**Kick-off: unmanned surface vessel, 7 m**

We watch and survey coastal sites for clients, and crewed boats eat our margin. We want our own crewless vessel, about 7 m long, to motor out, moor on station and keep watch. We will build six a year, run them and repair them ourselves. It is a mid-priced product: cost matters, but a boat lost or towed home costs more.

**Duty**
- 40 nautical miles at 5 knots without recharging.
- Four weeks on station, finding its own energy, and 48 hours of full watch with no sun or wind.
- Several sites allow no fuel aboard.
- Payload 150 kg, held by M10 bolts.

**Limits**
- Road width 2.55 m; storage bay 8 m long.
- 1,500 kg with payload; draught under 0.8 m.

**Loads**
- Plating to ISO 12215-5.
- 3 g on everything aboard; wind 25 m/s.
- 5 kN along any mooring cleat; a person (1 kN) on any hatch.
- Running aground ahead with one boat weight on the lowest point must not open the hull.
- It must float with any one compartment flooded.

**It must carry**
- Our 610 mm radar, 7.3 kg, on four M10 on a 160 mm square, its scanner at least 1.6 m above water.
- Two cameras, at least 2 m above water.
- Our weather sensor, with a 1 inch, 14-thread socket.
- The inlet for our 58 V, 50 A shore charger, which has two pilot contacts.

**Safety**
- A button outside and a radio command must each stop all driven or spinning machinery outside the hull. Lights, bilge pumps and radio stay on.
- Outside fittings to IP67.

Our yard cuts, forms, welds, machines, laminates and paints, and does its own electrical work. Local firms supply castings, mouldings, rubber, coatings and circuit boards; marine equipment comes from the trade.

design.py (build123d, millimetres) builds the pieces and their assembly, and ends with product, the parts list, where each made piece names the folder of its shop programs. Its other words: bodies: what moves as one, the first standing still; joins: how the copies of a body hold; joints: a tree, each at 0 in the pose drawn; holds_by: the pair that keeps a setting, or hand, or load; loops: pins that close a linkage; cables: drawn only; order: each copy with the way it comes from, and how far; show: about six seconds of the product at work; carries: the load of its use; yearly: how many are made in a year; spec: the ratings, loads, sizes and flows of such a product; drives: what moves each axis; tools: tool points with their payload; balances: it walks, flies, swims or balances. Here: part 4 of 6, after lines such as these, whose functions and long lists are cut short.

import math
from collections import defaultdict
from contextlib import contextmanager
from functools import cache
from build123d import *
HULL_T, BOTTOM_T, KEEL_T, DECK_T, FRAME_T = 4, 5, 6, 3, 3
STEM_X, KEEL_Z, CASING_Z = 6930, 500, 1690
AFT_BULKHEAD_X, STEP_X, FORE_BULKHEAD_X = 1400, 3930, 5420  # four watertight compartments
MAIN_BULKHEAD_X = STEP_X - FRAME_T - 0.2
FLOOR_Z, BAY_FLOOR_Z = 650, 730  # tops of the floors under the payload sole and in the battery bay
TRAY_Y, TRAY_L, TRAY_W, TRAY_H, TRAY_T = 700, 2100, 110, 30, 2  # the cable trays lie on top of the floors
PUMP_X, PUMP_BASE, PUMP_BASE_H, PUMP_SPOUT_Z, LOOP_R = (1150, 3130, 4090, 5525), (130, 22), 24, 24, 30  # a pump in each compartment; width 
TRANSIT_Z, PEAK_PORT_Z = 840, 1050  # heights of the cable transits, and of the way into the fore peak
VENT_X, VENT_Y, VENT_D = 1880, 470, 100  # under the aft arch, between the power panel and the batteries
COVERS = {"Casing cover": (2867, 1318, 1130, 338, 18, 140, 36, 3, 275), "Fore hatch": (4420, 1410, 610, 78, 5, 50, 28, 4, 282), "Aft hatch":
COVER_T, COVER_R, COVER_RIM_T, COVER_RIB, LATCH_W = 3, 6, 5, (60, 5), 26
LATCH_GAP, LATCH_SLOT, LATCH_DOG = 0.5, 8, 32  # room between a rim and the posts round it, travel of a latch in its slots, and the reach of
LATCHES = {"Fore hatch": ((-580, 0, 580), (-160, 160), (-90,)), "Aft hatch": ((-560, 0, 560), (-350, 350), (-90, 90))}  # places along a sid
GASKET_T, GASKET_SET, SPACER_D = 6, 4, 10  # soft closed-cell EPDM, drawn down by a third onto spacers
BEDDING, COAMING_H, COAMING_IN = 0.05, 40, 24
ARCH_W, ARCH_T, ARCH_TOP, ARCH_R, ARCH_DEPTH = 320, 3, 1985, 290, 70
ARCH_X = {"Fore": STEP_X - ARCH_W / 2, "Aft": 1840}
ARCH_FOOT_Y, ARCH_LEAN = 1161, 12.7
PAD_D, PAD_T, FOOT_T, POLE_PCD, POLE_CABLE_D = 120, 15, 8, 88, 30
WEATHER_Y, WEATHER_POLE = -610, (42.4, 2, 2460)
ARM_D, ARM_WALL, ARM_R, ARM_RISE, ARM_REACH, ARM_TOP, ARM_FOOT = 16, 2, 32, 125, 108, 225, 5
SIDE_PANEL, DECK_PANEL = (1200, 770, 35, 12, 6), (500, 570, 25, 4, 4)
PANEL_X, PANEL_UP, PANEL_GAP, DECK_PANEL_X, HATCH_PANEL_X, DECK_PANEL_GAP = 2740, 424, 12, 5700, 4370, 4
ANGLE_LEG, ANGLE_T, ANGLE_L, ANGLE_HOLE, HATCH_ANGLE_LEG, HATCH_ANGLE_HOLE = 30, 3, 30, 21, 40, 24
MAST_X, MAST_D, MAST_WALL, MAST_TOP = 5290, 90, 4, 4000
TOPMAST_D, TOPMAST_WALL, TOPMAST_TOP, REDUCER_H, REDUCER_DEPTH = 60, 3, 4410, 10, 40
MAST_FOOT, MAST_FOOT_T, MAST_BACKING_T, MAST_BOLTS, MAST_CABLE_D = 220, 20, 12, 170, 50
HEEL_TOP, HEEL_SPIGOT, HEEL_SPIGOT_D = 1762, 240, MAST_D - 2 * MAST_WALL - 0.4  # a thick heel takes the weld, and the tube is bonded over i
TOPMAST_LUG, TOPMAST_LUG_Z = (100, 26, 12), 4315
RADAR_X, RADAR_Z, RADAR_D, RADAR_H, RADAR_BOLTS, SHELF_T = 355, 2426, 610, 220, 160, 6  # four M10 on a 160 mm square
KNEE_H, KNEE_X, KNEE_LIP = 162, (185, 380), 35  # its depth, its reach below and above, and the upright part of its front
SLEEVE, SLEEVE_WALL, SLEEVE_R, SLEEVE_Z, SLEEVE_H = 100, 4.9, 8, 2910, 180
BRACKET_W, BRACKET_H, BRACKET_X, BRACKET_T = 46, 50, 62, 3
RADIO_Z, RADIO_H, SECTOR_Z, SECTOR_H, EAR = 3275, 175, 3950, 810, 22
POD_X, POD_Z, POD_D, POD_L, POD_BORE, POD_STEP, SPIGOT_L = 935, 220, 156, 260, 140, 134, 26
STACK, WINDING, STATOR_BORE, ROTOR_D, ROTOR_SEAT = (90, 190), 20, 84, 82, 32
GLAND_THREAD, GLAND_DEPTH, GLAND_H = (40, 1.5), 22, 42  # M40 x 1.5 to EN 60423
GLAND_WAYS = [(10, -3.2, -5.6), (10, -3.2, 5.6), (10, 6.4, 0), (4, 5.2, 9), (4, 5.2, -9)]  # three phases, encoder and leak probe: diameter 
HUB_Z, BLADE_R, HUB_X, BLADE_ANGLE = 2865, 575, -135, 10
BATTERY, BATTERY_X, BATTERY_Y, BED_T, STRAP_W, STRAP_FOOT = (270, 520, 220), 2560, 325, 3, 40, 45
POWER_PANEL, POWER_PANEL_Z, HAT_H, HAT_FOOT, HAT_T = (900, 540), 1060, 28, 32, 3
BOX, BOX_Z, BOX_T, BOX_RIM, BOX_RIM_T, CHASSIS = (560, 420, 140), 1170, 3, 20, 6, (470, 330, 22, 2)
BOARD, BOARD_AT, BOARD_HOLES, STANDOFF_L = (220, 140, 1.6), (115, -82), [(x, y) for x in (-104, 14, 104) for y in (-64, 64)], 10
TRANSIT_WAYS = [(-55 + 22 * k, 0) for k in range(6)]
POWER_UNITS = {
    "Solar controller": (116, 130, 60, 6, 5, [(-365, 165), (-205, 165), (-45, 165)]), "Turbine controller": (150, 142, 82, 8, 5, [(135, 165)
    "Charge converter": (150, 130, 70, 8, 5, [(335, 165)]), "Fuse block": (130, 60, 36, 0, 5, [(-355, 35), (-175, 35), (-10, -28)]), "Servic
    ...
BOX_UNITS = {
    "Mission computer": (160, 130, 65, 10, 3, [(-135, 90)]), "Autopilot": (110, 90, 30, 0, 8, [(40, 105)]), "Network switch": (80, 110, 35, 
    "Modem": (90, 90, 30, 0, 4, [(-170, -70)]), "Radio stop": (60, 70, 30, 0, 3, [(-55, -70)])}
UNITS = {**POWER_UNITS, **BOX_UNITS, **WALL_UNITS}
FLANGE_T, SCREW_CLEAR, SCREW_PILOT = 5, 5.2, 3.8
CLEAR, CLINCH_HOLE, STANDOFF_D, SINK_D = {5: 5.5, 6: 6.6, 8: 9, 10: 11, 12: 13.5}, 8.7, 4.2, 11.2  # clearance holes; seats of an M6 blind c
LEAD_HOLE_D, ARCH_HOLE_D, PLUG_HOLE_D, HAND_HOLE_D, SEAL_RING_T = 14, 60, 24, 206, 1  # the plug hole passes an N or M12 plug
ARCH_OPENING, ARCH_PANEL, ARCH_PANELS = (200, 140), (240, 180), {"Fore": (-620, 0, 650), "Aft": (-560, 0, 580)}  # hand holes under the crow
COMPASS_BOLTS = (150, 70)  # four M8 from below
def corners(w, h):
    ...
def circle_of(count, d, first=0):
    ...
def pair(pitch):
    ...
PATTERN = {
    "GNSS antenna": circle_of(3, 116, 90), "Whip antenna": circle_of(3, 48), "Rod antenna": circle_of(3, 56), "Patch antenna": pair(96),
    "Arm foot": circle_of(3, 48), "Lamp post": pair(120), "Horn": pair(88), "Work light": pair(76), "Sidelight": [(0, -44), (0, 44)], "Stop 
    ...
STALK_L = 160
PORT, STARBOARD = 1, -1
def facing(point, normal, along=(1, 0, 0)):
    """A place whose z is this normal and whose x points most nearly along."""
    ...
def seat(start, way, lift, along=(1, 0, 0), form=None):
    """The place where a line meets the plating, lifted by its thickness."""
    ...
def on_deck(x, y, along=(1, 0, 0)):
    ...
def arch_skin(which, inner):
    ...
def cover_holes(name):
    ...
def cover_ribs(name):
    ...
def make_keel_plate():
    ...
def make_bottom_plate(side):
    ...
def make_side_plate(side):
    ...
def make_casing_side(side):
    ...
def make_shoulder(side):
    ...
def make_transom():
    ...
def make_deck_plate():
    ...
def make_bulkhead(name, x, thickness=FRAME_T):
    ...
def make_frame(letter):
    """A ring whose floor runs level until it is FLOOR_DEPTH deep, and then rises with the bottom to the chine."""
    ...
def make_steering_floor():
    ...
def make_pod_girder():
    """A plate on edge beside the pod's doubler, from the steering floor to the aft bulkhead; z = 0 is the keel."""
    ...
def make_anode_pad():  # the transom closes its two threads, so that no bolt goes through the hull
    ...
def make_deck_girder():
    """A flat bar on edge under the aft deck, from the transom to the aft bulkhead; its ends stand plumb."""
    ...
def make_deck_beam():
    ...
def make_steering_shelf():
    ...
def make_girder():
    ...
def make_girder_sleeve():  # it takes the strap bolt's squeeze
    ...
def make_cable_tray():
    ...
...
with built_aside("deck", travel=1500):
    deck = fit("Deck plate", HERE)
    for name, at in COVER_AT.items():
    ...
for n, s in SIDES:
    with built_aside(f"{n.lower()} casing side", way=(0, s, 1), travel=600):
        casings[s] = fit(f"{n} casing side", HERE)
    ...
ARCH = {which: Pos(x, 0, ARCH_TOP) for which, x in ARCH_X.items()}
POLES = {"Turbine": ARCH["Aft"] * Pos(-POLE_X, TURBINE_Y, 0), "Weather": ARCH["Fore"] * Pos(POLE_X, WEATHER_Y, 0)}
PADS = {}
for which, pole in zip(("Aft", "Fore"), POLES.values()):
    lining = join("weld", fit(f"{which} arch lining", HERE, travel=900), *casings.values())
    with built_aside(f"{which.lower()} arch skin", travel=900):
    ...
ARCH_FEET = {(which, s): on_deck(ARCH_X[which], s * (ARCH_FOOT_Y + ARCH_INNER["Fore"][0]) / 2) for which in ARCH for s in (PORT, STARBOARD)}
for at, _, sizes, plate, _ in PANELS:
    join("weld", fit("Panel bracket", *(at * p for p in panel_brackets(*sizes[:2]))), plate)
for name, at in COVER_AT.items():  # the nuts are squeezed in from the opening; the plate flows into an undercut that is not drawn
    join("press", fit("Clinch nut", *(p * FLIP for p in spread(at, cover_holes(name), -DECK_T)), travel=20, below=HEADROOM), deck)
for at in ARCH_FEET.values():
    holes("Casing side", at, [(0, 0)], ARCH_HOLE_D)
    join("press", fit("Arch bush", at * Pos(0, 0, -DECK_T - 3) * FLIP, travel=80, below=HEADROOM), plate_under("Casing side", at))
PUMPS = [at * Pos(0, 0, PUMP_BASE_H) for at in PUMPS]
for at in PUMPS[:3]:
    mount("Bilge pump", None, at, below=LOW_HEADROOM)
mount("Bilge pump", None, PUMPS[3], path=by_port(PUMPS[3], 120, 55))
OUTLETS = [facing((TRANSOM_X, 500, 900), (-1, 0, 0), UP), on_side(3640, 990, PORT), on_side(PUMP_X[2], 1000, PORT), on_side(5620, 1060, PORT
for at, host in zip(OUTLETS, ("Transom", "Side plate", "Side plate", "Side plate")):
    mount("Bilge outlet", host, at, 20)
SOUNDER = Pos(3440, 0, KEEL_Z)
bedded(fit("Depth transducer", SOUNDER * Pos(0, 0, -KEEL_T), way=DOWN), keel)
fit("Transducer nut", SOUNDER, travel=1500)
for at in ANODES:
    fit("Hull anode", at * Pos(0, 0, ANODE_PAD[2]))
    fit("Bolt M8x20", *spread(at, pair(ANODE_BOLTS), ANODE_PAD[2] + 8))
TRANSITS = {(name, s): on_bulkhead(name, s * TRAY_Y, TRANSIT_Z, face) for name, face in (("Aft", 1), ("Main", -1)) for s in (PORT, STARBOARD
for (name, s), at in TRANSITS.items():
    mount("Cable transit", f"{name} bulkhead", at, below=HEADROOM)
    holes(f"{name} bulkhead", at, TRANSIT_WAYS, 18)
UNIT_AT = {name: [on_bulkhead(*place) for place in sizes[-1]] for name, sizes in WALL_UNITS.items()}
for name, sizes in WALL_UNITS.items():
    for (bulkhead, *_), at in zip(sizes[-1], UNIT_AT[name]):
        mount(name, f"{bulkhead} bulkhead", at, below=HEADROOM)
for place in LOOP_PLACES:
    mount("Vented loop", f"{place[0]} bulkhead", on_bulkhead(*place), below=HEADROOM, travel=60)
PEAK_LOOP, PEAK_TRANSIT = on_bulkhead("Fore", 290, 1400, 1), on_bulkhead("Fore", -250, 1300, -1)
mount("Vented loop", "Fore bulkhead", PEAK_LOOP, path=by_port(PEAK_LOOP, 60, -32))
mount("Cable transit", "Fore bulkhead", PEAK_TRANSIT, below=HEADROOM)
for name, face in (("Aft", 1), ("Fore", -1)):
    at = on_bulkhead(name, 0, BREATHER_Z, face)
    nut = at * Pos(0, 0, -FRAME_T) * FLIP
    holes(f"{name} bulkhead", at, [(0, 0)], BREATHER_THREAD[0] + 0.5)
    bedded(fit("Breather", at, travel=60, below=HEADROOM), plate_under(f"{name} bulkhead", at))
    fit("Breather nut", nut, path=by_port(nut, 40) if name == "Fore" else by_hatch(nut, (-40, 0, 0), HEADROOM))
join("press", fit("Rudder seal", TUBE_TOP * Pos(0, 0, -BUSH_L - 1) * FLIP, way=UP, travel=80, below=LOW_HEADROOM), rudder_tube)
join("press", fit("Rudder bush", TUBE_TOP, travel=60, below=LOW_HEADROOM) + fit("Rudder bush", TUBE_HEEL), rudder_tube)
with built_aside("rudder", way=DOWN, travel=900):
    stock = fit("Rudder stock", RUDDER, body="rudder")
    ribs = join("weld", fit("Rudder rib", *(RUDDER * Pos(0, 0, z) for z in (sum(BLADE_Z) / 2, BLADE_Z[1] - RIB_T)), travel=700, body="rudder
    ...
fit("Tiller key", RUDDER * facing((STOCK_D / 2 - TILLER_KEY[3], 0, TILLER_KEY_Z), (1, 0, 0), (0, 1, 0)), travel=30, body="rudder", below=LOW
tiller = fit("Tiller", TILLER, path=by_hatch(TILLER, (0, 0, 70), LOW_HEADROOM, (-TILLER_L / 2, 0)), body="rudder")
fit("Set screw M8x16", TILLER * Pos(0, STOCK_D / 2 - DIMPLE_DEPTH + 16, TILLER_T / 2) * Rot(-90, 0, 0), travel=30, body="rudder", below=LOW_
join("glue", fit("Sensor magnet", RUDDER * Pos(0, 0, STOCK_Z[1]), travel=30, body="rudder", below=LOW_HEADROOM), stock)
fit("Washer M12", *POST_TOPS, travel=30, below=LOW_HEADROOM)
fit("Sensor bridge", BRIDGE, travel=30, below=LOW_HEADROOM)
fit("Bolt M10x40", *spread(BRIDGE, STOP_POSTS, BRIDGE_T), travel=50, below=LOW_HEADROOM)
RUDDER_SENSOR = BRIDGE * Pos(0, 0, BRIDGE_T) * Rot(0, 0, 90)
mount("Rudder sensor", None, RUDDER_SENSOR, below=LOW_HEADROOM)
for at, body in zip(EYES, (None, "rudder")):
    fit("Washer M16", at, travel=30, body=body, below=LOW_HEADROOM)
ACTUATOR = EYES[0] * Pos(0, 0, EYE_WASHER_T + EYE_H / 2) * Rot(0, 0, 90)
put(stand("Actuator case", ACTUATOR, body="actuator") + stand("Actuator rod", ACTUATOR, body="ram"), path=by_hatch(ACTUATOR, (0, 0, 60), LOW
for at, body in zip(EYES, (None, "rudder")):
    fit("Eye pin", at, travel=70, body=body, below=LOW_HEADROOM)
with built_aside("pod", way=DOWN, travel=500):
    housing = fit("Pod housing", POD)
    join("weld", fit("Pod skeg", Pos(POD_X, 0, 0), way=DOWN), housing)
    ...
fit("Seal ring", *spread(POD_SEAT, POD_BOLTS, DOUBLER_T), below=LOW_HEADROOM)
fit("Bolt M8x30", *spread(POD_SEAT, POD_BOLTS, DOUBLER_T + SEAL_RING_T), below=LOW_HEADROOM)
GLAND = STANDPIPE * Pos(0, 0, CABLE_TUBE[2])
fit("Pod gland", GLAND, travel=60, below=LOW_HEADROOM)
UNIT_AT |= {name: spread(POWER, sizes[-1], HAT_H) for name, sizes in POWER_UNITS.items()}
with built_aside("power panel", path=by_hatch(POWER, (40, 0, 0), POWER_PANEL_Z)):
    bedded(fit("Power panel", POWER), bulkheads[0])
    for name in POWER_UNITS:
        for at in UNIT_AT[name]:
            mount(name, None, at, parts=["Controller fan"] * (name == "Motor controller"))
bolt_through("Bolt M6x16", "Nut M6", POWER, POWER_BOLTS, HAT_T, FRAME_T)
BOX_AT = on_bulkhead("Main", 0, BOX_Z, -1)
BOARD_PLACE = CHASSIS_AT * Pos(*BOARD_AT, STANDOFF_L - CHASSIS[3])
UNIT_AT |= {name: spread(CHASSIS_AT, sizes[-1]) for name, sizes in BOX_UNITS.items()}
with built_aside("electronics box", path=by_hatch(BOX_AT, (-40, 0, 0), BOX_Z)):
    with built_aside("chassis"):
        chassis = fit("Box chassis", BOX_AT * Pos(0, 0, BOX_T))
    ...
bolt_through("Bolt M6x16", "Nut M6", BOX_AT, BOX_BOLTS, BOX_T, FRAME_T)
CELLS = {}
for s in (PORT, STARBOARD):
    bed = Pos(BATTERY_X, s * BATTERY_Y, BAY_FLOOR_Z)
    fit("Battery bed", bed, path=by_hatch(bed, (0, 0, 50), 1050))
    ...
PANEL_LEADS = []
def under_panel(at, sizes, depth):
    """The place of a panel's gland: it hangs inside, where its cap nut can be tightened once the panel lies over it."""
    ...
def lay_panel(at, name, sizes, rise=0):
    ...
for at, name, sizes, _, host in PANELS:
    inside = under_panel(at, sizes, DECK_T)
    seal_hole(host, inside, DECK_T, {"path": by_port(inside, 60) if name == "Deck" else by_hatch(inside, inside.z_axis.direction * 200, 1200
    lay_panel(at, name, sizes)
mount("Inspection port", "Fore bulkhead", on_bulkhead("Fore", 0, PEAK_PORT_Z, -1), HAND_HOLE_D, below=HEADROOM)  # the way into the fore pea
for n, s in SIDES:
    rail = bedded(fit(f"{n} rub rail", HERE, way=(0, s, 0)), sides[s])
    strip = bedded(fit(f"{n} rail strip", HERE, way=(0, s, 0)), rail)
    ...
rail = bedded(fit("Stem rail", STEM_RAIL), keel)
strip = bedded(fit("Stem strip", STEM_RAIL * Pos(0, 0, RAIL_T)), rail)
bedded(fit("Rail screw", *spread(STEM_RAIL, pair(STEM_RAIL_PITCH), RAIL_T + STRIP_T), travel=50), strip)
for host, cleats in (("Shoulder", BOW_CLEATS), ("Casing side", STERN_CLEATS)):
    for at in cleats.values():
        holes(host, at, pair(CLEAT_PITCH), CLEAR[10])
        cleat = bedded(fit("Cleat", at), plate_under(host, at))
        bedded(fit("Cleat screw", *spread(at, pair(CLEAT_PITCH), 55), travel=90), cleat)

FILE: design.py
for s in (PORT, STARBOARD):
    for x, y, host in ((1190, 980, "Casing side"), (4075, 725, "Shoulder")):
        at = on_deck(x, s * y, (0.3, s, 0))
        holes(host, at, PATTERN["Pad eye"], CLEAR[5])
        eye = bedded(fit("Pad eye", at), plate_under(host, at))
        bedded(bolt_through("Screw M5x16", "Nut M5", at, PATTERN["Pad eye"], FLANGE_T, DECK_T, outside=True), eye)
    at = on_deck(VENT_X, s * VENT_Y)
    mount("Vent", "Deck plate", at, VENT_D, path=[at.z_axis.direction * 60, (-700, 0, 0)])
ISOLATORS = {"propulsion": on_deck(1580, -100), "service": on_deck(1580, 100)}
for at in ISOLATORS.values():
    mount("Isolator", "Deck plate", at, 52)
INLET = on_deck(5070, -470)
mount("Charge inlet", "Shoulder", INLET, 52, ["Inlet cap"])


# ---- mast
def mast_front(z):
    return MAST * facing((BRACKET_X, 0, z), (1, 0, 0), (0, 1, 0))


RADAR, SLEEVE_AT = MAST * Pos(RADAR_X, 0, RADAR_Z), MAST * Pos(0, 0, SLEEVE_Z)
with built_aside("mast", travel=300):
    mast = fit("Mast tube", MAST)
    at = MAST * Pos(0, 0, RADAR_Z - SHELF_T)
    knees = join("weld", fit("Radar knee", *(at * Pos(0, s * (MAST_D + BRACKET_T) / 2, 0) * Rot(90, 0, 0) for s in (PORT, STARBOARD)), way=(1, 0, 0)), mast)
    join("weld", fit("Knee face", at, way=(1, 0, -1)), knees)
    join("weld", fit("Radar shelf", at, way=(1, 0, 0), travel=500), mast, knees)
    join("weld", fit("Camera sleeve", SLEEVE_AT, travel=1300), mast)
    reducer = join("weld", fit("Mast reducer", MAST * Pos(0, 0, MAST_TOP)), mast)
    topmast = join("weld", fit("Topmast", MAST), reducer)
    join("weld", fit("Mast cap", MAST * Pos(0, 0, TOPMAST_TOP)), topmast)
    join("weld", fit("Mast bracket", *(mast_front(z) for z in (RADIO_Z - RADIO_H / 2 - EAR, RADIO_Z + RADIO_H / 2 + EAR, SECTOR_Z - SECTOR_H / 2 - EAR))), mast)
    join("weld", fit("Topmast bracket", mast_front(SECTOR_Z + SECTOR_H / 2 + EAR)), topmast)
    join("weld", fit("Topmast lug", MAST * Pos(-TOPMAST_D / 2, 0, TOPMAST_LUG_Z) * Rot(0, 0, 180) * Rot(90, 0, 0), way=(-1, 0, 0)), topmast)
    with built_aside("mast heel", way=DOWN, travel=400):
        foot = fit("Mast foot", MAST_SEAT)
        heel = join("weld", fit("Mast heel", MAST), foot)  # a fillet of 8 mm throat, its toe dressed
    join("glue", heel, mast)  # epoxy, which also seals the joint
    fit("Cap screw", *(MAST * at for at in HEEL_SCREWS), travel=150)
    bedded(fit("Cable gland", *(MAST * at for at in HEEL_PORTS)), heel)
    for name, at in MAST_PORTS.items():
        bedded(fit(MAST_GLANDS[name], MAST * at, travel=600), mast)
    join("press", fit("Cable bush", SLEEVE_AT * CAMERA_FACES[1]), mast)
    put(stand("Radar base", RADAR) + stand("Radar scanner", RADAR, body="scanner") + stand("Radome", RADAR), UP, 100)
    fit("Bolt M10x20", *(p * FLIP for p in spread(RADAR, corners(RADAR_BOLTS, RADAR_BOLTS), -SHELF_T)), travel=30)
    for face, tilt in zip(CAMERA_FACES, (2, 14)):
        at = SLEEVE_AT * face
        aimed = at * Pos(0, 0, 52 + 16) * Rot(tilt, 0, 0)
        box = stand("Camera box", at)
        put(box + stand("Camera", aimed) + stand("Camera window", aimed), at.z_axis.direction)
        screw_down("Camera box", bedded(box, ["Camera sleeve-1"]), None, at)
    mount("Radio unit", None, mast_front(RADIO_Z))
    mount("Sector antenna", None, mast_front(SECTOR_Z))
holes("Deck plate", MAST_SEAT, corners(MAST_BOLTS, MAST_BOLTS), CLEAR[12])
holes("Deck plate", MAST_SEAT, [(0, 0)], MAST_CABLE_D)
bedded(bolt_through("Bolt M12x55", "Nut M12", MAST_SEAT, corners(MAST_BOLTS, MAST_BOLTS), MAST_FOOT_T, DECK_T + MAST_BACKING_T, outside=True), bedded(foot, deck))
DECK_ENTRIES = [on_deck(MAST_X + 40, y) for y in (300, 260)]  # for the two leads that leave the heel
for at in DECK_ENTRIES:
    seal_hole("Deck plate", at, DECK_T, {"travel": 400}, {"travel": 40, "below": HEADROOM})


# ---- arch fittings
def mount_wired(piece, host, at, parts=()):
    line_hole("Plug bush", host, at, PLUG_HOLE_D)
    return mount(piece, host, at, parts=parts)


ON_ARCH = [("GNSS antenna", "Fore", 20, 340, ()), ("Whip antenna", "Fore", 20, 725, ()), ("Horn", "Fore", 90, -715, ()),
           ("GNSS antenna", "Aft", -70, -715, ()), ("Rod antenna", "Aft", 30, -695, ["Rod radiator"]), ("Patch antenna", "Aft", -95, -500, ()), ("Lamp post", "Aft", -40, -83, ["Lamp lens"]),
           ("Daylight sensor", "Aft", 115, -360, ())]
for piece, which, x, y, parts in ON_ARCH:
    mount_wired(piece, f"{which} arch skin", ARCH[which] * Pos(x, y, 0), parts)
join("glue", ["Rod radiator-1"], ["Rod antenna-1"])  # by its maker, as are the sidelights' lenses and the solar cells
mount("Deck gland", "Fore arch skin", ARCH["Fore"] * Pos(80, 135, 0))  # blanked, for the lead of a payload
ARM = ARCH["Aft"] * Pos(-10, -545, 0)
line_hole("Cable bush", "Aft arch skin", ARM)
with built_aside("antenna arm"):
    arm_foot = join("weld", fit("Arm foot", ARM), fit("Antenna arm", ARM * Pos(0, 0, ARM_FOOT)))
screw_down("Arm foot", arm_foot, "Aft arch skin", ARM)
CAN = ARM * Pos(0, ARM_REACH, ARM_FOOT + ARM_TOP)
fit("Can antenna", CAN)
fit("Set screw M6x10", CAN * Pos(-ARM_D / 2 - 10, 0, -18) * Rot(0, -90, 0), travel=20)
WORK_LIGHT = facing((ARCH_X["Aft"] + ARCH_W / 2, -700, ARCH_TOP - ARCH_DEPTH / 2 - 2), (1, 0, 0), (0, 1, 0))
mount_wired("Work light", "Aft arch front", WORK_LIGHT)
STOP = facing((ARCH_X["Aft"] - ARCH_W / 2, -900, 1700), (-1, 0, 0), (0, -1, 0))
mount_wired("Stop button", "Aft arch back", STOP)
SIDELIGHTS = {}
for n, s in SIDES:
    leg = Solid.extrude(Plane.YZ.offset(ARCH_X["Fore"] - ARCH_W / 2) * arch_skin("Fore", False), (ARCH_W, 0, 0))
    SIDELIGHTS[s] = seat((STEP_X - 75, s * 2000, 1602), (0, -s, 0), 0, form=leg)
    housing, lens = mount_wired("Sidelight", "Fore arch skin", SIDELIGHTS[s], [f"{n} lens"])
    join("glue", [lens], [housing])
for (name, at), pad in zip(POLES.items(), PADS.values()):
    join("press", fit("Pole bush", at * Pos(0, 0, PAD_T + FOOT_T)), pad)
    with built_aside(f"{name.lower()} pole"):
        foot = fit("Pole foot", at * Pos(0, 0, PAD_T))
        pole = join("weld", fit(f"{name} pole", at * Pos(0, 0, PAD_T + FOOT_T)), foot)
        if name == "Weather":
            STALK = at * Pos(0, 0, WEATHER_POLE[2] - ARCH_TOP)
            join("weld", fit("Weather stalk", STALK), pole)
    bedded(fit("Bolt M8x40", *spread(at, circle_of(4, POLE_PCD, 45), PAD_T + FOOT_T), travel=50), bedded(foot, pad))
for z in range(60, 480, 80):
    join("tie", fit("Pole tie", POLES["Weather"] * Pos(0, 0, z), in_place="tied"), pole)
for z in (HEEL_TOP, 2003, 2085, 2235, 2690, 3004):
    join("tie", fit("Mast tie", MAST * Pos(0, 0, z), in_place="tied"), mast)
fit("Weather sensor", STALK * Pos(0, 0, STALK_L))

# ---- wind turbine, its nose to starboard
TURBINE = POLES["Turbine"] * Pos(0, 0, HUB_Z - ARCH_TOP) * Rot(0, 0, 90)
turbine = stand("Yaw spindle", TURBINE) + stand("Slip ring", TURBINE) + stand("Yaw bearing", *(TURBINE * Pos(0, 0, z) for z in YAW_BEARINGS), body="nacelle")
turbine += [name for piece in ("Turbine body", "Generator housing", "Generator stator") for name in stand(piece, TURBINE, body="nacelle")]
turbine += stand("Generator front bearing", TURBINE * ALONG_X * Pos(0, 0, -116), body="nacelle") + stand("Generator rear bearing", TURBINE * ALONG_X * Pos(0, 0, -36), body="nacelle")
turbine += stand("Generator rotor", TURBINE, body="wind rotor") + stand("Turbine hub", TURBINE, body="wind rotor")
put(turbine + stand("Turbine blade", *(TURBINE * at for at in blade_places()), body="wind rotor"), UP, 100)
fit("Set screw M8x12", *(TURBINE * at for at in COLLAR_SCREWS), travel=25)

# ---- covers
CROWN = {name: at * Pos(0, 0, GASKET_SET + COVERS[name][3] + BEDDING) for name, at in COVER_AT.items()}
HATCH_PANEL = CROWN["Fore hatch"] * Pos(HATCH_PANEL_X - COVERS["Fore hatch"][0], 0, 0)
WAY_OFF = {"Casing cover": [(-60, 0, 0), (0, 0, 600)], "Fore hatch": [(0, -450, 0), (400, 0, 0), (0, 0, 300)], "Aft hatch": [(-300, 0, 600)]}


def bolt_to_cover(name, piece, at, points, thickness):
    holes(name, at, points, CLEAR[5])
    fitting = bedded(fit(piece, at), plate_under(name, at))
    bedded(fit("Screw M5x20", *spread(at, points, thickness)), fitting)
    fit("Washer M5", *(p * FLIP for p in spread(at, points, -COVER_T - BEDDING)), travel=400)
    fit("Nut M5", *(p * FLIP for p in spread(at, points, -COVER_T - BEDDING - 1.2)), travel=400)


for name, at in COVER_AT.items():
    path, lid = [at.z_axis.direction * 45, *WAY_OFF[name]], at * Pos(0, 0, GASKET_SET)
    join("glue", fit(f"{name} gasket", at, path=path), deck)
    fit("Gasket spacer", *spread(at, cover_holes(name)), travel=600)
    with built_aside(name.lower(), path=path):
        top = fit(name, lid)
        join("weld", fit(f"{name} rib", *spread(lid, cover_ribs(name)), way=-at.z_axis.direction, travel=400), top)
        ends = [join("weld", fit(f"{name} end", end, way=end.x_axis.direction), top) for end in (lid, lid * Rot(0, 0, 180))]
        join("weld", fit(f"{name} rim", lid, way=-at.z_axis.direction), top, *ends)
        if name == "Casing cover":
            bolt_to_cover(name, "Pad eye", CROWN[name] * Pos(330, -150, 0), PATTERN["Pad eye"], FLANGE_T)
        if name == "Fore hatch":
            for bracket in panel_brackets(*DECK_PANEL[:2]):
                bolt_to_cover(name, "Hatch bracket", HATCH_PANEL * bracket, [(0, HATCH_ANGLE_HOLE)], ANGLE_T)
            seal_hole(name, under_panel(HATCH_PANEL, DECK_PANEL, COVER_T + BEDDING), COVER_T, {"travel": 400}, {"travel": 100})
            knob = CROWN[name] * Pos(540, -75, 0)
            holes(name, knob, [(0, 0)], CLEAR[5])
            bedded(fit("Hatch knob", knob), top)
            fit("Screw M5x16", knob * Pos(0, 0, -COVER_T - BEDDING) * FLIP, travel=400)
    if cover_holes(name):
        fit("Washer M6", *spread(lid, cover_holes(name), COVER_RIM_T), travel=600)
        fit("Cover screw", *spread(lid, cover_holes(name), COVER_RIM_T + 1.6), travel=600)
lay_panel(HATCH_PANEL, "Deck", DECK_PANEL, HATCH_ANGLE_LEG - ANGLE_LEG)
for name, (on_sides, on_ends, turns) in LATCHES.items():
    _, length, width, _, _, _, rim, *_ = COVERS[name]
    out = rim + LATCH_GAP + LATCH_W / 2  # each is shimmed off the finished lid, and its pilots are drilled through the middle of its slots
    for at in [Rot(0, 0, turn) * Pos(x, width / 2 + out) for turn in (0, 180) for x in on_sides] + [Rot(0, 0, turn) * Pos(y, length / 2 + out) for turn in turns for y in on_ends]:
        mount("Hatch latch", "Deck plate", COVER_AT[name] * at, travel=100)

# ---- the compass; the casing cover clears it when it is drawn 60 aft. The arches are wired through their hand holes, and then shut.
COMPASS = ARCH["Fore"] * Pos(10, 0, 0)
line_hole("Plug bush", "Fore arch skin", COMPASS, PLUG_HOLE_D)
bedded(fit("Satellite compass", COMPASS), plate_under("Fore arch skin", COMPASS))
holes("Fore arch skin", COMPASS, corners(*COMPASS_BOLTS), CLEAR[8])
fit("Bolt M8x16", *(at * FLIP for at in spread(COMPASS, corners(*COMPASS_BOLTS), -ARCH_T)), path=[(0, 0, -110), (600, 0, 0)])
OUT_OF_ARCH = {"Fore": [(0, 0, -30), (600, 0, 0)], "Aft": [(0, 0, -30), (-600, 0, 0)]}
DRIP_GLANDS = spread(AT["GNSS antenna"][0], [(0, 0), (0, 200)], -ARCH_DEPTH - ARCH_T)  # the fore GNSS lead hangs in a loop between them
for at in DRIP_GLANDS:
    by_hand_hole = [(0, 0, 20), (0, ARCH_PANELS["Fore"][-1] - at.position.Y, 0), (0, 0, -60), *OUT_OF_ARCH["Fore"]]
    seal_hole("Fore arch lining", at * FLIP, ARCH_T, {"path": OUT_OF_ARCH["Fore"]}, {"path": by_hand_hole})
for which, places in ARCH_PANELS.items():
    for y in places:
        mount("Arch panel", f"{which} arch lining", ARCH[which] * Pos(0, y, -ARCH_DEPTH - ARCH_T) * FLIP, thickness=ARCH_T, path=OUT_OF_ARCH[which])

# ================================================================ cables, hoses and lines
# Rails
#   51.2 V, 200 A: four propulsion batteries in parallel > main fuse > isolator > contactor > motor controller > shunt > batteries. 35 mm2.
#     The precharge unit bridges the contactor through 10 ohms, and lets its coil pull in once the controller is within 2 V of the batteries.
#     The shunt's sense lead has a 1 A fuse beside the main fuse.
#   25.6 V, 50 A: two service batteries in parallel > service fuse > isolator > load fuse block > busbar > shunt > batteries. 16 mm2.
#     Its ways: stop board 20 A, each switching module 15 A.
#   25.6 V standby, live with both isolators off: service batteries > 50 A fuse > standby fuse block. Its ways: bilge panel 15 A, energy monitor 1 A, the shunt's sense lead 1 A.
#   Every source lies on the batteries' side of the isolators, so that no charger is ever without a battery:
#     the three solar controllers and the turbine's > charge fuse block, 20 A each > 50 A fuse > service batteries;
#     the converter, with a 50 A fuse on each side, between the two banks; without orders it keeps the service bank up;
#     deck inlet > charge contactor > the converter's 51.2 V fuse. The shore charger's own 24 V closes that contactor through the two pilot contacts,
#     so the bare inlet is dead, and a boat that is switched off or flat takes charge.
#   12 V for the sensor bus comes from the bus supply; 5 V for the rudder sensor from the autopilot, for the encoder from the motor controller.
# Loads
#   pod motor, 120 A rated and 240 A peak: motor controller, three 25 mm2 phases. Its encoder and thermistor: motor controller, one screened cable.
#   stop board, a fuse each: computer, autopilot, network switch, modem, radio stop; and, only while armed, precharge and contactor, steering actuator (6 A), radar and the turbine brake's coil.
#   bilge panel, a fuse each: the four pumps, which their level switches start, and the horn, which it sounds on command or when a pump runs on.
#   aft switching module, an electronic fuse and a switch each: all-round light, work light. It also reads the leak probe and the daylight sensor.
#   main switching module, likewise: each sidelight, AIS, bus supply, and the mast switch, which feeds cameras and radio over their Ethernet leads.
# Signals
#   CAN: autopilot > motor controller; autopilot > steering actuator.
#   Sensor bus, NMEA 2000: autopilot, compass, weather sensor, sounder, AIS, both switching modules, bilge panel, energy monitor.
#   Energy monitor: it reads both shunts, the six batteries and the four charge controllers, and sets the converter's direction and current.
#   Ethernet: computer, modem > network switch > mast switch > radar, cameras, radio.
#   Each aerial has its own coaxial lead: UHF rod > radio stop; satellite patch and LTE can > modem; aft GNSS > autopilot; whip and fore GNSS > AIS.
# Stop
#   The button and the radio stop each open two channels. Each channel holds a force-guided relay, which also drops if the autopilot's heartbeat ends.
#   The two relays in series feed the precharge unit with the contactor, the motor controller's enable input, and the relay of steering, radar and turbine brake. They stay off until a reset is sent.
#   The turbine brake shorts the generator's three phases whenever its coil is dead: the stop button, a metre outside the blades' sweep, the radio stop and the service isolator each stop the rotor.
# Lugs, plugs, hose clamps and all ties but those on the mast and the weather pole are not drawn, nor the plug and slack of the lead that comes away with the fore hatch
CABLES = []
LOAD_FUSE, CHARGE_FUSE, CONVERTER_FUSE, SHORE_FUSE, STANDBY_FUSE = range(5)  # copies of the service fuse
CHARGE_BLOCK, LOAD_BLOCK, STANDBY_BLOCK = range(3)  # of the fuse block
DRIVE_SHUNT, SERVICE_SHUNT = range(2)  # of the shunt
AFT_MODULE, MAIN_MODULE = range(2)  # of the switching module
PLUS, MINUS, SHEATH, ETHERNET, ROPE = "red rubber", "black rubber", "#26282a rubber", "#2f6fb0 rubber", "#e8e8e2 plastic"
MIDDLE = 0
BOARD_PORTS = ("stop button", "mirror", "contactor", "enable", "steering", "radar", "supply", "radio contact", "link", "radio", "modem", "network", "autopilot", "computer")
BOARD_TERMINALS = dict(zip(BOARD_PORTS, [(28 * k, y) for y in (-61, 61) for k in range(-3, 4)])) | {"turbine": (42, -61)}
BOX_LEVEL, POWER_LEVEL = 130, 170


def cable(d, finish, *runs, moving=None):
    """Straights and bends of 3.3 diameters, unless a corner is given as (point, radius)."""
    way = [(Vector(p[0]), p[1]) if isinstance(p, tuple) and len(p) == 2 else (Vector(p), 3.3 * d) for run in runs for p in (run if isinstance(run, list) else [run])]
    heading = [(b - a).normalized() for (a, _), (b, _) in zip(way, way[1:])]
    through = [(way[0][0], heading[0])]
    for (corner, radius), u, v in zip(way[1:], heading, heading[1:]):
        back = radius * math.tan(math.radians(u.get_angle(v)) / 2)
        through += [(corner - u * back, u), (corner + v * back, v)] if back > 0.5 else [(corner, v)]
    through.append((way[-1][0], heading[-1]))
    CABLES.append({"d": d, "finish": finish, "through": [[moving if moving and k < 2 else "hull", xyz(p), xyz(u)] for k, (p, u) in enumerate(through)]})


def leaving(at, x, y, z, by):
    return [point(at, x, y, z), point(at, x, y, z + by)]


def stud(name, k, copy=0, more=0):
    """A unit's terminal, and the point in front of it where its cable turns."""
    sizes = UNITS[name]
    level = POWER_LEVEL - HAT_H if name in POWER_UNITS else BOX_LEVEL - BOX_T - CHASSIS[2] if name in BOX_UNITS else 110
    return leaving(UNIT_AT[name][copy], *terminals(*sizes)[k], sizes[2] + STUD_H, level + more - sizes[2] - STUD_H)


def to_stud(*words, **more):
    return stud(*words, **more)[::-1]


def isolator(rail, k):
    return leaving(ISOLATORS[rail], *ISOLATOR_STUDS[k], -44, -90)


def board_port(name, shift=0):
    x, y = BOARD_TERMINALS[name]
    return leaving(BOARD_PLACE, x + shift, y, BOARD[2], BOX_LEVEL - BOX_T - CHASSIS[2] - STANDOFF_L + CHASSIS[3] - BOARD[2])


def through(at, k, front, behind):
    return [point(at, *TRANSIT_WAYS[k], front), point(at, *TRANSIT_WAYS[k], -behind)]


def out_of_box(side, k):
    inside, outside = through(BOX_AT * BOX_TRANSITS[1 - side], k, 110 + 9 * k, 40)[::-1]
    return [Vector(BOX_AT.position.X - BOX_LEVEL, inside.Y, inside.Z), inside, outside]


def aft_along_tray(side, lane, start=3620, end=1760):
    y, z = side * (TRAY_Y + 10 * (lane % 9 - 4)), BAY_FLOOR_Z + 7 + 9 * (lane // 9)
    return [(start, y, TRANSIT_Z + 10), (start - 130, y, z), (end + 130, y, z), (end, y, TRANSIT_Z + 10)]


def pole(side, k, sign):
    return point(CELLS[side][k], 0, side * sign * BATTERY_POLES[1][1], BATTERY[2] + POLE_LEAD_H)


def socket(side, k, end, rise=40):
    """A battery's aft (0) or forward (1) data socket, and the point above it where its lead turns."""
    return leaving(CELLS[side][k], *BATTERY_SOCKETS[end], BATTERY[2], rise)


def down_the_arch(which, side, start, lane):
    """From a point in an arch's crown down its leg and through the casing."""
    foot, lean = point(ARCH_FEET[which, side], 6.5 * (lane - 3.5), 0, 0), Vector(0, -side * math.tan(math.radians(ARCH_LEAN)), 1)
    crown = foot + lean * (start.Z - foot.Z)
    corner = [(Vector(start.X, crown.Y, crown.Z), 200)] if start.Z > ARCH_TOP - ARCH_DEPTH else []
    return [start, *corner, foot + lean * 150, foot - lean * (60 + 6 * lane)]


def from_arch(which, side, at, lane):
    return [at.position, *down_the_arch(which, side, point(at, 0, 0, -24 - 5 * lane), lane)]


def to_module(copy, k, more=0):
    return to_stud("Switching module", k, copy, more)


def to_stern(k):
    """From the steering compartment forward through the starboard transit."""
    return through(TRANSITS["Aft", STARBOARD], k, 120, 150)[::-1]


def from_bow(side, k):
    """From the payload bay aft through the main bulkhead."""
    return through(TRANSITS["Main", side], k, 120, 250)[::-1]


def lying(run):
    """The corners of a rope that lies on the starboard deck."""
    return [(point(on_deck(x, -y), 0, 0, 14), 200) for x, y in run]


# ---- propulsion rail
for sign, colour, rise in ((1, PLUS, 65), (-1, MINUS, 42)):
    for k in (0, 1):
        cable(12, colour, pole(STARBOARD, k, sign), pole(STARBOARD, k + 1, sign))
    cable(12, colour, pole(PORT, 1, sign), pole(PORT, 2, sign))
    half = [(0, 0), (45, 0), (60 + rise / 2, rise)]  # over the straps, and the plus over the minus
    cable(12, colour, [pole(s, 0, sign) + Vector(0, -s * y, z) for s in (STARBOARD, PORT) for y, z in half[::-s]])
cable(12, PLUS, pole(STARBOARD, 0, 1), pole(STARBOARD, 0, 1) - Vector(300, 0, 0), to_stud("Main fuse", 0))
cable(12, PLUS, stud("Main fuse", 1), isolator("propulsion", 0)[::-1])
cable(12, PLUS, isolator("propulsion", 1), to_stud("Contactor", 0, more=40))
cable(12, PLUS, stud("Contactor", 3), to_stud("Motor controller", 0))
for k, main in enumerate((0, 3)):
    cable(4, PLUS, stud("Precharge unit", k, more=-30), to_stud("Contactor", main, more=-30))
cable(12, MINUS, stud("Motor controller", 1, more=25), to_stud("Shunt", 0, more=25))
cable(12, MINUS, stud("Shunt", 1), pole(PORT, 0, -1) - Vector(300, 0, 0), pole(PORT, 0, -1))
IN_POD = ([], [], [point(POD, 45, 0, STACK[0] - WINDING)], [point(POD, 30, 0, SPIGOT_L + 12)], [point(POD, *p) for p in ((20, -45, 54), (-40, -35, 52), (-57, 0, 52), (-57, 0, SPIGOT_L + 12))])
for k, ((d, x, y), end, height) in enumerate(zip(GLAND_WAYS, IN_POD, (52, 52, 58, 35, 55))):
    if k < 4:
        start = stud("Motor controller", 2 + k, more=45 + 12 * k) + through(TRANSITS["Aft", PORT], k, POWER_LEVEL + 45 + 12 * k, 120 + 12 * k)
    else:
        start = (to_stern(4) + to_module(AFT_MODULE, 7))[::-1]
    cable(d, SHEATH, start, point(GLAND, x, y, GLAND_H + 70 + 12 * k), point(GLAND, x, y, POD_Z + height - GLAND.position.Z), end)

# ---- shore charging
for k, (d, colour, end) in enumerate(((8, PLUS, to_stud("Charge contactor", 0, more=30)), (8, MINUS, to_stud("Shunt", 0, more=100)),
                                      (4, PLUS, to_stud("Charge contactor", 1, more=60)), (4, MINUS, to_stud("Charge contactor", 2, more=75)))):
    cable(d, colour, leaving(INLET, *circle_of(4, 26)[k], -45, -250), from_bow(STARBOARD, k), aft_along_tray(STARBOARD, k), end)
cable(8, PLUS, stud("Charge contactor", 3, more=-20), to_stud("Service fuse", 0, SHORE_FUSE, -20))
cable(8, PLUS, stud("Service fuse", 1, SHORE_FUSE, 15), to_stud("Main fuse", 1, more=15))

# ---- service rail and what charges it
for sign, colour, end in ((1, PLUS, to_stud("Service fuse", 0, LOAD_FUSE, 200)), (-1, MINUS, to_stud("Shunt", 1, SERVICE_SHUNT, 200))):
    cable(10, colour, [pole(PORT, 1, sign) + Vector(x, 0, z) for x, z in ((0, 0), (-70, 0), (-120, 130))], end)
cable(10, MINUS, stud("Shunt", 0, SERVICE_SHUNT, -50), to_stud("Service busbar", 11, more=-50))
for start, end in ((LOAD_FUSE, CONVERTER_FUSE), (CONVERTER_FUSE, CHARGE_FUSE), (CHARGE_FUSE, STANDBY_FUSE)):
    cable(10, PLUS, stud("Service fuse", 0, start, -50), to_stud("Service fuse", 0, end, -50))
cable(10, PLUS, stud("Service fuse", 1, LOAD_FUSE), isolator("service", 0)[::-1])
cable(10, PLUS, isolator("service", 1), to_stud("Fuse block", 0, LOAD_BLOCK, 120))
cable(10, PLUS, stud("Service fuse", 1, CHARGE_FUSE, -40), to_stud("Fuse block", 0, CHARGE_BLOCK, -40))
for k, (unit, copy, plus) in enumerate([("Solar controller", n, 2) for n in range(3)] + [("Turbine controller", 0, 3)]):
    cable(6, PLUS, stud(unit, plus, copy, 7 * k), to_stud("Fuse block", 1 + k, CHARGE_BLOCK, 7 * k))
    cable(6, MINUS, stud(unit, plus + 1, copy, 7 * k - 30), to_stud("Service busbar", k, more=7 * k - 30))
for k, (colour, end) in enumerate(((PLUS, ("Service fuse", 1, CONVERTER_FUSE)), (MINUS, ("Service busbar", 4, 0)), (PLUS, ("Service fuse", 0, SHORE_FUSE)), (MINUS, ("Shunt", 0, 0)))):
    cable(8, colour, stud("Charge converter", k, more=55 + 10 * k), to_stud(*end, 55 + 10 * k))
for minus, colour in enumerate((PLUS, MINUS)):
    feeds = [to_stud("Service busbar", 5 + k, more=150) if minus else to_stud("Fuse block", 1 + k, LOAD_BLOCK, 150) for k in range(3)]
    cable(5, colour, board_port("supply", 5 * minus - 2.5), out_of_box(PORT, minus), aft_along_tray(PORT, minus), feeds[0])
    cable(5, colour, stud("Switching module", minus, AFT_MODULE, 60), feeds[1])
    cable(5, colour, stud("Switching module", minus, MAIN_MODULE, 60), aft_along_tray(PORT, 2 + minus), feeds[2])
for k, (side, at) in enumerate(zip((PORT, STARBOARD), PANEL_LEADS)):
    cable(8, SHEATH, leaving(at, 0, 0, 0, -160), aft_along_tray(side, 8, 3200), to_stud("Solar controller", 0, 1 - k, 140))
ON_FOREDECK = (leaving(PANEL_LEADS[2], 0, 0, 0, -230) + through(PEAK_TRANSIT, 0, 110, 150)[::-1], leaving(PANEL_LEADS[3], 0, 0, 0, -350))
for k, start in enumerate(ON_FOREDECK):
    cable(8, SHEATH, start, (4400, -450 - 12 * k, 950), from_bow(STARBOARD, 4 + k), aft_along_tray(STARBOARD, 4 + k), to_stud("Solar controller", k, 2, 150))
cable(10, SHEATH, point(TURBINE, 0, 0, -30), down_the_arch("Aft", PORT, point(POLES["Turbine"], 0, 0, -45), 3), to_stud("Turbine brake", 0, more=130))
cable(10, SHEATH, stud("Turbine brake", 1, more=60), to_stud("Turbine controller", 1, more=45))

# ---- standby rail and energy monitor
cable(10, PLUS, stud("Service fuse", 1, STANDBY_FUSE, 85), to_stud("Fuse block", 0, STANDBY_BLOCK, 85))
for minus, colour in enumerate((PLUS, MINUS)):
    feeds = [to_stud("Service busbar", 8 + k, more=170) if minus else to_stud("Fuse block", 1 + k, STANDBY_BLOCK, 170) for k in range(2)]
    cable(5, colour, stud("Bilge panel", minus, more=60), aft_along_tray(PORT, 9 + minus), feeds[0])
    cable(4, colour, stud("Energy monitor", minus, more=90), feeds[1])
cable(4, PLUS, stud("Main fuse", 1, more=-70), to_stud("Sense fuse", 0, more=-70))
cable(4, PLUS, stud("Shunt", 2, DRIVE_SHUNT, 110), to_stud("Sense fuse", 1, more=110))  # the sense leads
cable(4, PLUS, stud("Shunt", 2, SERVICE_SHUNT, -70), to_stud("Fuse block", 3, STANDBY_BLOCK, -70))
WATCHED = [("Shunt", 3, n) for n in (DRIVE_SHUNT, SERVICE_SHUNT)] + [("Solar controller", 4, n) for n in range(3)] + [("Turbine controller", 0, 0), ("Charge converter", 4, 0)]
for k, unit in enumerate(WATCHED):
    cable(4, SHEATH, stud("Energy monitor", 3 + k, more=100 + 5 * k), to_stud(*unit, 40 + 5 * k))
for k, bank in enumerate(([(PORT, 0), (STARBOARD, 0), (STARBOARD, 1), (STARBOARD, 2)], [(PORT, 1), (PORT, 2)])):
    cable(5, SHEATH, stud("Energy monitor", 10 + k, more=60), socket(*bank[0], 0, 120 + 50 * k)[::-1])
    for first, second in zip(bank, bank[1:]):
        rise = 40 if first[0] == second[0] else 100
        cable(5, SHEATH, socket(*first, 1, rise), socket(*second, 0, rise)[::-1])

# ---- stop circuit and steering
cable(5, SHEATH, board_port("contactor"), out_of_box(STARBOARD, 0), aft_along_tray(STARBOARD, 6), to_stud("Precharge unit", 2, more=60))
cable(5, SHEATH, stud("Precharge unit", 3, more=-10), to_stud("Contactor", 1, more=-10))
cable(5, SHEATH, board_port("turbine"), out_of_box(PORT, 5), aft_along_tray(PORT, 7), to_stud("Turbine brake", 2, more=160))
cable(5, SHEATH, board_port("mirror"), out_of_box(STARBOARD, 1), aft_along_tray(STARBOARD, 7), to_stud("Contactor", 2, more=70))
cable(5, SHEATH, board_port("enable"), out_of_box(MIDDLE, 0), aft_along_tray(PORT, 4), to_stud("Motor controller", 7, more=140))
cable(5, SHEATH, stud("Autopilot", 4), out_of_box(MIDDLE, 1), aft_along_tray(PORT, 5), to_stud("Motor controller", 6, more=130))
cable(6, SHEATH, STOP.position, down_the_arch("Aft", STARBOARD, point(STOP, 0, 0, -90), 0), aft_along_tray(STARBOARD, 9)[::-1], out_of_box(STARBOARD, 2)[::-1], board_port("stop button")[::-1])
STEERING = ((6, leaving(ACTUATOR, 60, -62, 30, 90), board_port("steering")[::-1]), (5, leaving(ACTUATOR, 60, -42, 30, 100), to_stud("Autopilot", 5)),  # the actuator's supply and its CAN lead
            (5, leaving(RUDDER_SENSOR, 0, 0, 24, 110), to_stud("Autopilot", 3)))
for k, (d, start, end) in enumerate(STEERING):
    cable(d, SHEATH, start, (800, -480 + 20 * k, 900 + 20 * k), to_stern(k), aft_along_tray(STARBOARD, 10 + k)[::-1], out_of_box(STARBOARD, 3 + k)[::-1], end, moving="actuator" * (k < 2))

# ---- inside the box
for port, unit, k in (("radio contact", "Radio stop", 1), ("radio", "Radio stop", 0), ("link", "Autopilot", 1), ("autopilot", "Autopilot", 0), ("computer", "Mission computer", 0),
                      ("network", "Network switch", 0), ("modem", "Modem", 0)):
    cable(4, SHEATH, board_port(port), to_stud(unit, k))
for start, end in ((("Mission computer", 1), ("Network switch", 1)), (("Mission computer", 2), ("Autopilot", 2)), (("Modem", 1), ("Network switch", 2))):
    cable(4, ETHERNET, stud(*start), to_stud(*end))

# ---- sensor bus, and the feeds of the mast switch
cable(6, SHEATH, stud("Autopilot", 6), out_of_box(PORT, 2), (3790, 480, 830), to_stud("Bus block", 0))
cable(6, SHEATH, stud("AIS transponder", 1, more=20), to_stud("Bus block", 4, more=20))
cable(6, SHEATH, stud("Bus block", 5, more=40), aft_along_tray(PORT, 6), to_module(AFT_MODULE, 2, 200))
cable(6, SHEATH, stud("Bus block", 6), to_module(MAIN_MODULE, 2))
cable(6, SHEATH, stud("Bus block", 8, more=50), aft_along_tray(PORT, 11), to_stud("Energy monitor", 2, more=200))
cable(6, SHEATH, stud("Bus block", 9, more=10), to_stud("Bilge panel", 2, more=10))
cable(5, SHEATH, stud("Bus supply", 0), to_module(MAIN_MODULE, 9))
cable(5, SHEATH, stud("Bus supply", 1, more=-20), to_stud("Bus block", 7, more=-20))
cable(5, SHEATH, stud("AIS transponder", 0), to_module(MAIN_MODULE, 7))
cable(6, ETHERNET, stud("Mast switch", 1), (4450, 400, 950), from_bow(PORT, 0), out_of_box(PORT, 3)[::-1], to_stud("Network switch", 3))
cable(6, SHEATH, stud("Mast switch", 0), (4450, 420, 950), from_bow(PORT, 1), to_module(MAIN_MODULE, 8, 30))

# ---- arches
GNSS = AT["GNSS antenna"]
for lane, (at, end) in enumerate(((COMPASS, to_stud("Bus block", 1, more=60)), (AT["Whip antenna"][0], to_stud("AIS transponder", 2)), (AT["Horn"][0], to_stud("Bilge panel", 7, more=30))), 1):
    cable(5, SHEATH, from_arch("Fore", PORT, at, lane), end)
cable(5, SHEATH, point(STALK, 0, 0, STALK_L), from_arch("Fore", PORT, POLES["Weather"], 4)[1:], to_stud("Bus block", 2, more=70))
cable(8, "black rubber", GNSS[0].position, [(point(at, 0, 0, -88), 62) for at in DRIP_GLANDS], down_the_arch("Fore", PORT, point(DRIP_GLANDS[1], 0, 0, 38), 5), to_stud("AIS transponder", 3))
cable(5, SHEATH, SIDELIGHTS[PORT].position, down_the_arch("Fore", PORT, point(SIDELIGHTS[PORT], 0, 0, -35), 0), to_module(MAIN_MODULE, 5))
cable(5, SHEATH, SIDELIGHTS[STARBOARD].position, down_the_arch("Fore", STARBOARD, point(SIDELIGHTS[STARBOARD], 0, 0, -35), 3), (3660, -500, 1480), (3660, 450, 1480), to_module(MAIN_MODULE, 6, 30))
CAN_LEAD = [CAN.position, *((point(ARM, 0, y, ARM_FOOT + ARM_RISE), ARM_R) for y in (ARM_REACH, 0))]
AERIALS = (([GNSS[1].position], GNSS[1], "Autopilot", 7), ([AT["Rod antenna"][0].position], AT["Rod antenna"][0], "Radio stop", 2),
           ([AT["Patch antenna"][0].position], AT["Patch antenna"][0], "Modem", 2), (CAN_LEAD, ARM, "Modem", 3))
for lane, (start, at, unit, k) in enumerate(AERIALS, 1):
    cable(5, SHEATH, start, from_arch("Aft", STARBOARD, at, lane)[1:], aft_along_tray(STARBOARD, 12 + lane)[::-1], out_of_box(MIDDLE, 1 + lane)[::-1], to_stud(unit, k))
cable(5, SHEATH, from_arch("Aft", STARBOARD, AT["Lamp post"][0], 5), to_module(AFT_MODULE, 5))
cable(5, SHEATH, WORK_LIGHT.position, down_the_arch("Aft", STARBOARD, point(WORK_LIGHT, 0, 0, -90), 6), to_module(AFT_MODULE, 6))
cable(4, SHEATH, from_arch("Aft", STARBOARD, AT["Daylight sensor"][0], 7), to_module(AFT_MODULE, 8))

# ---- mast
RADIO, SECTOR = mast_front(RADIO_Z), mast_front(SECTOR_Z)
PORT_Z = {name: at.position.Z for name, at in MAST_PORTS.items()}
bow_camera, side_camera = AT["Camera box"]
drop = (bow_camera * CAMERA_GLAND).position
cable(6, SHEATH, drop, (drop.X, 0, PORT_Z["bow camera"]), (MAST_X + 12, 0, PORT_Z["bow camera"]), (MAST_X + 12, 0, 1400), to_stud("Mast switch", 4))
cable(6, SHEATH, side_camera.position, (MAST_X, -14, SLEEVE_Z), (MAST_X, -14, 1400), to_stud("Mast switch", 5))
cable(6, SHEATH, point(RADAR, -130, 8, 0), point(RADAR, -130, 8, -50), (MAST_X + 88, 0, RADAR_Z - KNEE_H), (MAST_X + 88, 0, PORT_Z["radar supply"]), (MAST_X - 12, 0, PORT_Z["radar supply"]),
      (MAST_X - 12, 0, 1350), (4450, 440, 950), from_bow(PORT, 2), out_of_box(PORT, 4)[::-1], board_port("radar")[::-1])
ENDS = ([point(RADAR, -130, 0, 0), point(RADAR, -130, 0, -80), (MAST_X + 100, 0, RADAR_Z - KNEE_H - 20), (MAST_X + 100, 0, PORT_Z["radar data"]), (MAST_X, 0, PORT_Z["radar data"])],
        [*leaving(RADIO * Rot(90, 0, 0), -25, 26, RADIO_H / 2 + 55, 40), (MAST_X + 105, 0, PORT_Z["radio"]), (MAST_X, 0, PORT_Z["radio"])])
for k, (run, port, entry) in enumerate(zip(ENDS, HEEL_PORTS, DECK_ENTRIES)):
    z = port.position.Z
    cable(8, "black rubber", run, (MAST_X, -8 * k, z), (MAST_X, 130, z), [point(entry, 0, 0, up) for up in (120 - 40 * k, -200)], to_stud("Mast switch", 2 + k, more=60))
for x, _ in pair(AERIAL_PITCH):
    cable(5, "#d8d8d4 rubber", point(SECTOR, x, -SECTOR_H / 2 - 30, 20), point(SECTOR, x, -SECTOR_H / 2 - 60, 20), leaving(RADIO * RADIO_PLUGS, x, 0, 0, 30)[::-1])

# ---- sounder, pumps and their hoses, and the ducts that lead what the vents ship down to the bilge
cable(6, SHEATH, leaving(SOUNDER, 0, 0, 80 - KEEL_T, 220), (3680, 420, 860), to_stud("Bus block", 3, more=30))
PUMP_WAYS = ([*through(TRANSITS["Aft", PORT], 4, 120, 150)[::-1], *aft_along_tray(PORT, 12)[::-1]], [(3560, 600, 840)], from_bow(PORT, 3),
             [*through(PEAK_TRANSIT, 1, 110, 150)[::-1], (4450, 460, 950), *from_bow(PORT, 4)])
for k, (pump, way) in enumerate(zip(PUMPS, PUMP_WAYS)):
    cable(6, SHEATH, leaving(pump, 0, 0, 115, 180), way, to_stud("Bilge panel", 3 + k, more=70 + 10 * k))
HOSE = "#dcdcd6 rubber"
for pump, loop, outlet in zip(PUMPS, AT["Vented loop"], OUTLETS):
    inlet, drain = sorted(([point(loop, x, y, 20) for y in (-120, -300)] for x, _ in pair(2 * LOOP_R)), key=lambda leg: leg[0].Y)
    spout = [point(pump, 0, y, PUMP_SPOUT_Z) for y in (70, 110)]
    if pump is PUMPS[3]:  # the fore peak is narrow
        run = [point(pump, 0, 170, PUMP_SPOUT_Z + 40), (inlet[0].X, inlet[0].Y, 900)]
    elif pump is PUMPS[1]:  # between the girders, and over frame C
        run = [point(pump, 0, 280, 60), (pump.position.X + 60, 330, BAY_FLOOR_Z + 30), (inlet[0].X, inlet[0].Y, BAY_FLOOR_Z + 30)]
    else:
        run = [point(pump, 0, 280, 60), (inlet[0].X, inlet[0].Y, 720)]
    cable(25, HOSE, spout, run, inlet[0])
    cable(25, HOSE, drain, [(3640, 520, 1050)] * (pump is PUMPS[1]), leaving(outlet, 0, 0, -50, -120)[::-1])
for at in AT["Vent"]:
    spigot = leaving(at, 0, 0, -40, -100)
    cable(VENT_D, "#3a3d40 rubber", spigot, (spigot[1].X, spigot[1].Y, BAY_FLOOR_Z + 50))

# ---- mooring lines: two made fast to the hatch and lying along the starboard shoulder, one on the stern cleat
LINES = ([(4410, 418), (4670, 545), (5060, 705), (5290, 745), (5490, 765), (5740, 720), (5930, 640), (6220, 500), (6440, 402), (6640, 295), (6740, 235), (6840, 165)],
         [(4040, 430), (4340, 525), (4650, 565), (4830, 660), (5060, 750), (5280, 785), (5510, 790), (5740, 690), (5860, 590)])
BOW_TAIL = [(STEM_X + 45, -90, 1385), (STEM_X + 45, -55, 1200), (STEM_X + 25, -20, 1020), (STEM_X + 20, -22, 920), (STEM_X + 18, 5, 840)]
for run, tail in zip(LINES, (BOW_TAIL, [])):
    cable(18, ROPE, point(AT["Hatch latch"][5], 0, 18, 30), lying(run), tail)
cable(18, ROPE, BOW_TAIL[2], (STEM_X + 20, 35, 915), BOW_TAIL[-1])  # each line ends in a spliced eye
cable(18, ROPE, lying([(5600, 755), (5800, 690), LINES[1][-1]]))
for x, y in ((4650, 565), (5740, 705)):  # the tails of the ties that hold the two lines together
    cable(3, "black plastic", point(on_deck(x, -y), 0, 0, 14), point(on_deck(x, -y), -40, 0, 75))
cable(18, ROPE, leaving(STERN_CLEATS[STARBOARD] * Rot(-90, 0, 0), 0, -22, 0, 70), lying([(1190, 925), (1620, 870)]))


def copies(part, places):
    return [at * part for at in places]


if __name__ == "__main__":
    assembly = Compound(children=[
        *copies(make_keel_plate(), AT["Keel plate"]),  # Keel plate
        *copies(make_bottom_plate(PORT), AT["Port bottom plate"]),  # Port bottom plate
        *copies(make_bottom_plate(STARBOARD), AT["Starboard bottom plate"]),  # Starboard bottom plate
        *copies(make_side_plate(PORT), AT["Port side plate"]),  # Port side plate
        *copies(make_side_plate(STARBOARD), AT["Starboard side plate"]),  # Starboard side plate
        *copies(make_transom(), AT["Transom"]),  # Transom
        *copies(make_deck_plate(), AT["Deck plate"]),  # Deck plate
        *copies(make_casing_side(PORT), AT["Port casing side"]),  # Port casing side
        *copies(make_casing_side(STARBOARD), AT["Starboard casing side"]),  # Starboard casing side
        *copies(make_shoulder(PORT), AT["Port shoulder"]),  # Port shoulder
        *copies(make_shoulder(STARBOARD), AT["Starboard shoulder"]),  # Starboard shoulder
        *copies(make_bulkhead("Aft bulkhead", AFT_BULKHEAD_X), AT["Aft bulkhead"]),  # Aft bulkhead
        *copies(make_bulkhead("Main bulkhead", MAIN_BULKHEAD_X), AT["Main bulkhead"]),  # Main bulkhead
        *copies(make_bulkhead("Fore bulkhead", FORE_BULKHEAD_X), AT["Fore bulkhead"]),  # Fore bulkhead
        *copies(make_frame("A"), AT["Frame A"]),  # Frame A
        *copies(make_frame("B"), AT["Frame B"]),  # Frame B
        *copies(make_frame("C"), AT["Frame C"]),  # Frame C
        *copies(make_frame("D"), AT["Frame D"]),  # Frame D
        *copies(make_frame("E"), AT["Frame E"]),  # Frame E
        *copies(make_frame("F"), AT["Frame F"]),  # Frame F
        *copies(make_steering_floor(), AT["Steering floor"]),  # Steering floor
        *copies(make_steering_shelf(), AT["Steering shelf"]),  # Steering shelf
        *copies(make_cable_tray(), AT["Cable tray"]),  # Cable tray
        *copies(make_payload_sole(), AT["Payload sole"]),  # Payload sole
        *copies(make_pump_base(), AT["Pump base"]),  # Pump base
        *copies(make_cleat_backing(), AT["Cleat backing"]),  # Cleat backing
        *copies(make_mast_backing(), AT["Mast backing"]),  # Mast backing
        *copies(make_pod_doubler(), AT["Pod doubler"]),  # Pod doubler
        *copies(make_pod_girder(), AT["Pod girder"]),  # Pod girder
        *copies(make_anode_pad(), AT["Anode pad"]),  # Anode pad
        *copies(make_deck_girder(), AT["Deck girder"]),  # Deck girder
        *copies(make_deck_beam(), AT["Deck beam"]),  # Deck beam
        *copies(make_girder(), AT["Girder"]),  # Girder
        *copies(make_girder_sleeve(), AT["Girder sleeve"]),  # Girder sleeve
        *copies(make_pole_backing(), AT["Pole backing"]),  # Pole backing
        *copies(make_carling(), AT["Bow carling"]),  # Bow carling
        *copies(make_carling(STERN_R), AT["Stern carling"]),  # Stern carling
        *copies(make_panel_bracket(), AT["Panel bracket"]),  # Panel bracket
        *copies(make_hatch_bracket(), AT["Hatch bracket"]),  # Hatch bracket
        *copies(make_coaming("Casing cover"), AT["Casing cover coaming"]),  # Casing cover coaming
        *copies(make_cover_gasket("Casing cover"), AT["Casing cover gasket"]),  # Casing cover gasket
        *copies(make_cover("Casing cover"), AT["Casing cover"]),  # Casing cover
        *copies(make_cover_end("Casing cover"), AT["Casing cover end"]),  # Casing cover end
        *copies(make_cover_rim("Casing cover"), AT["Casing cover rim"]),  # Casing cover rim
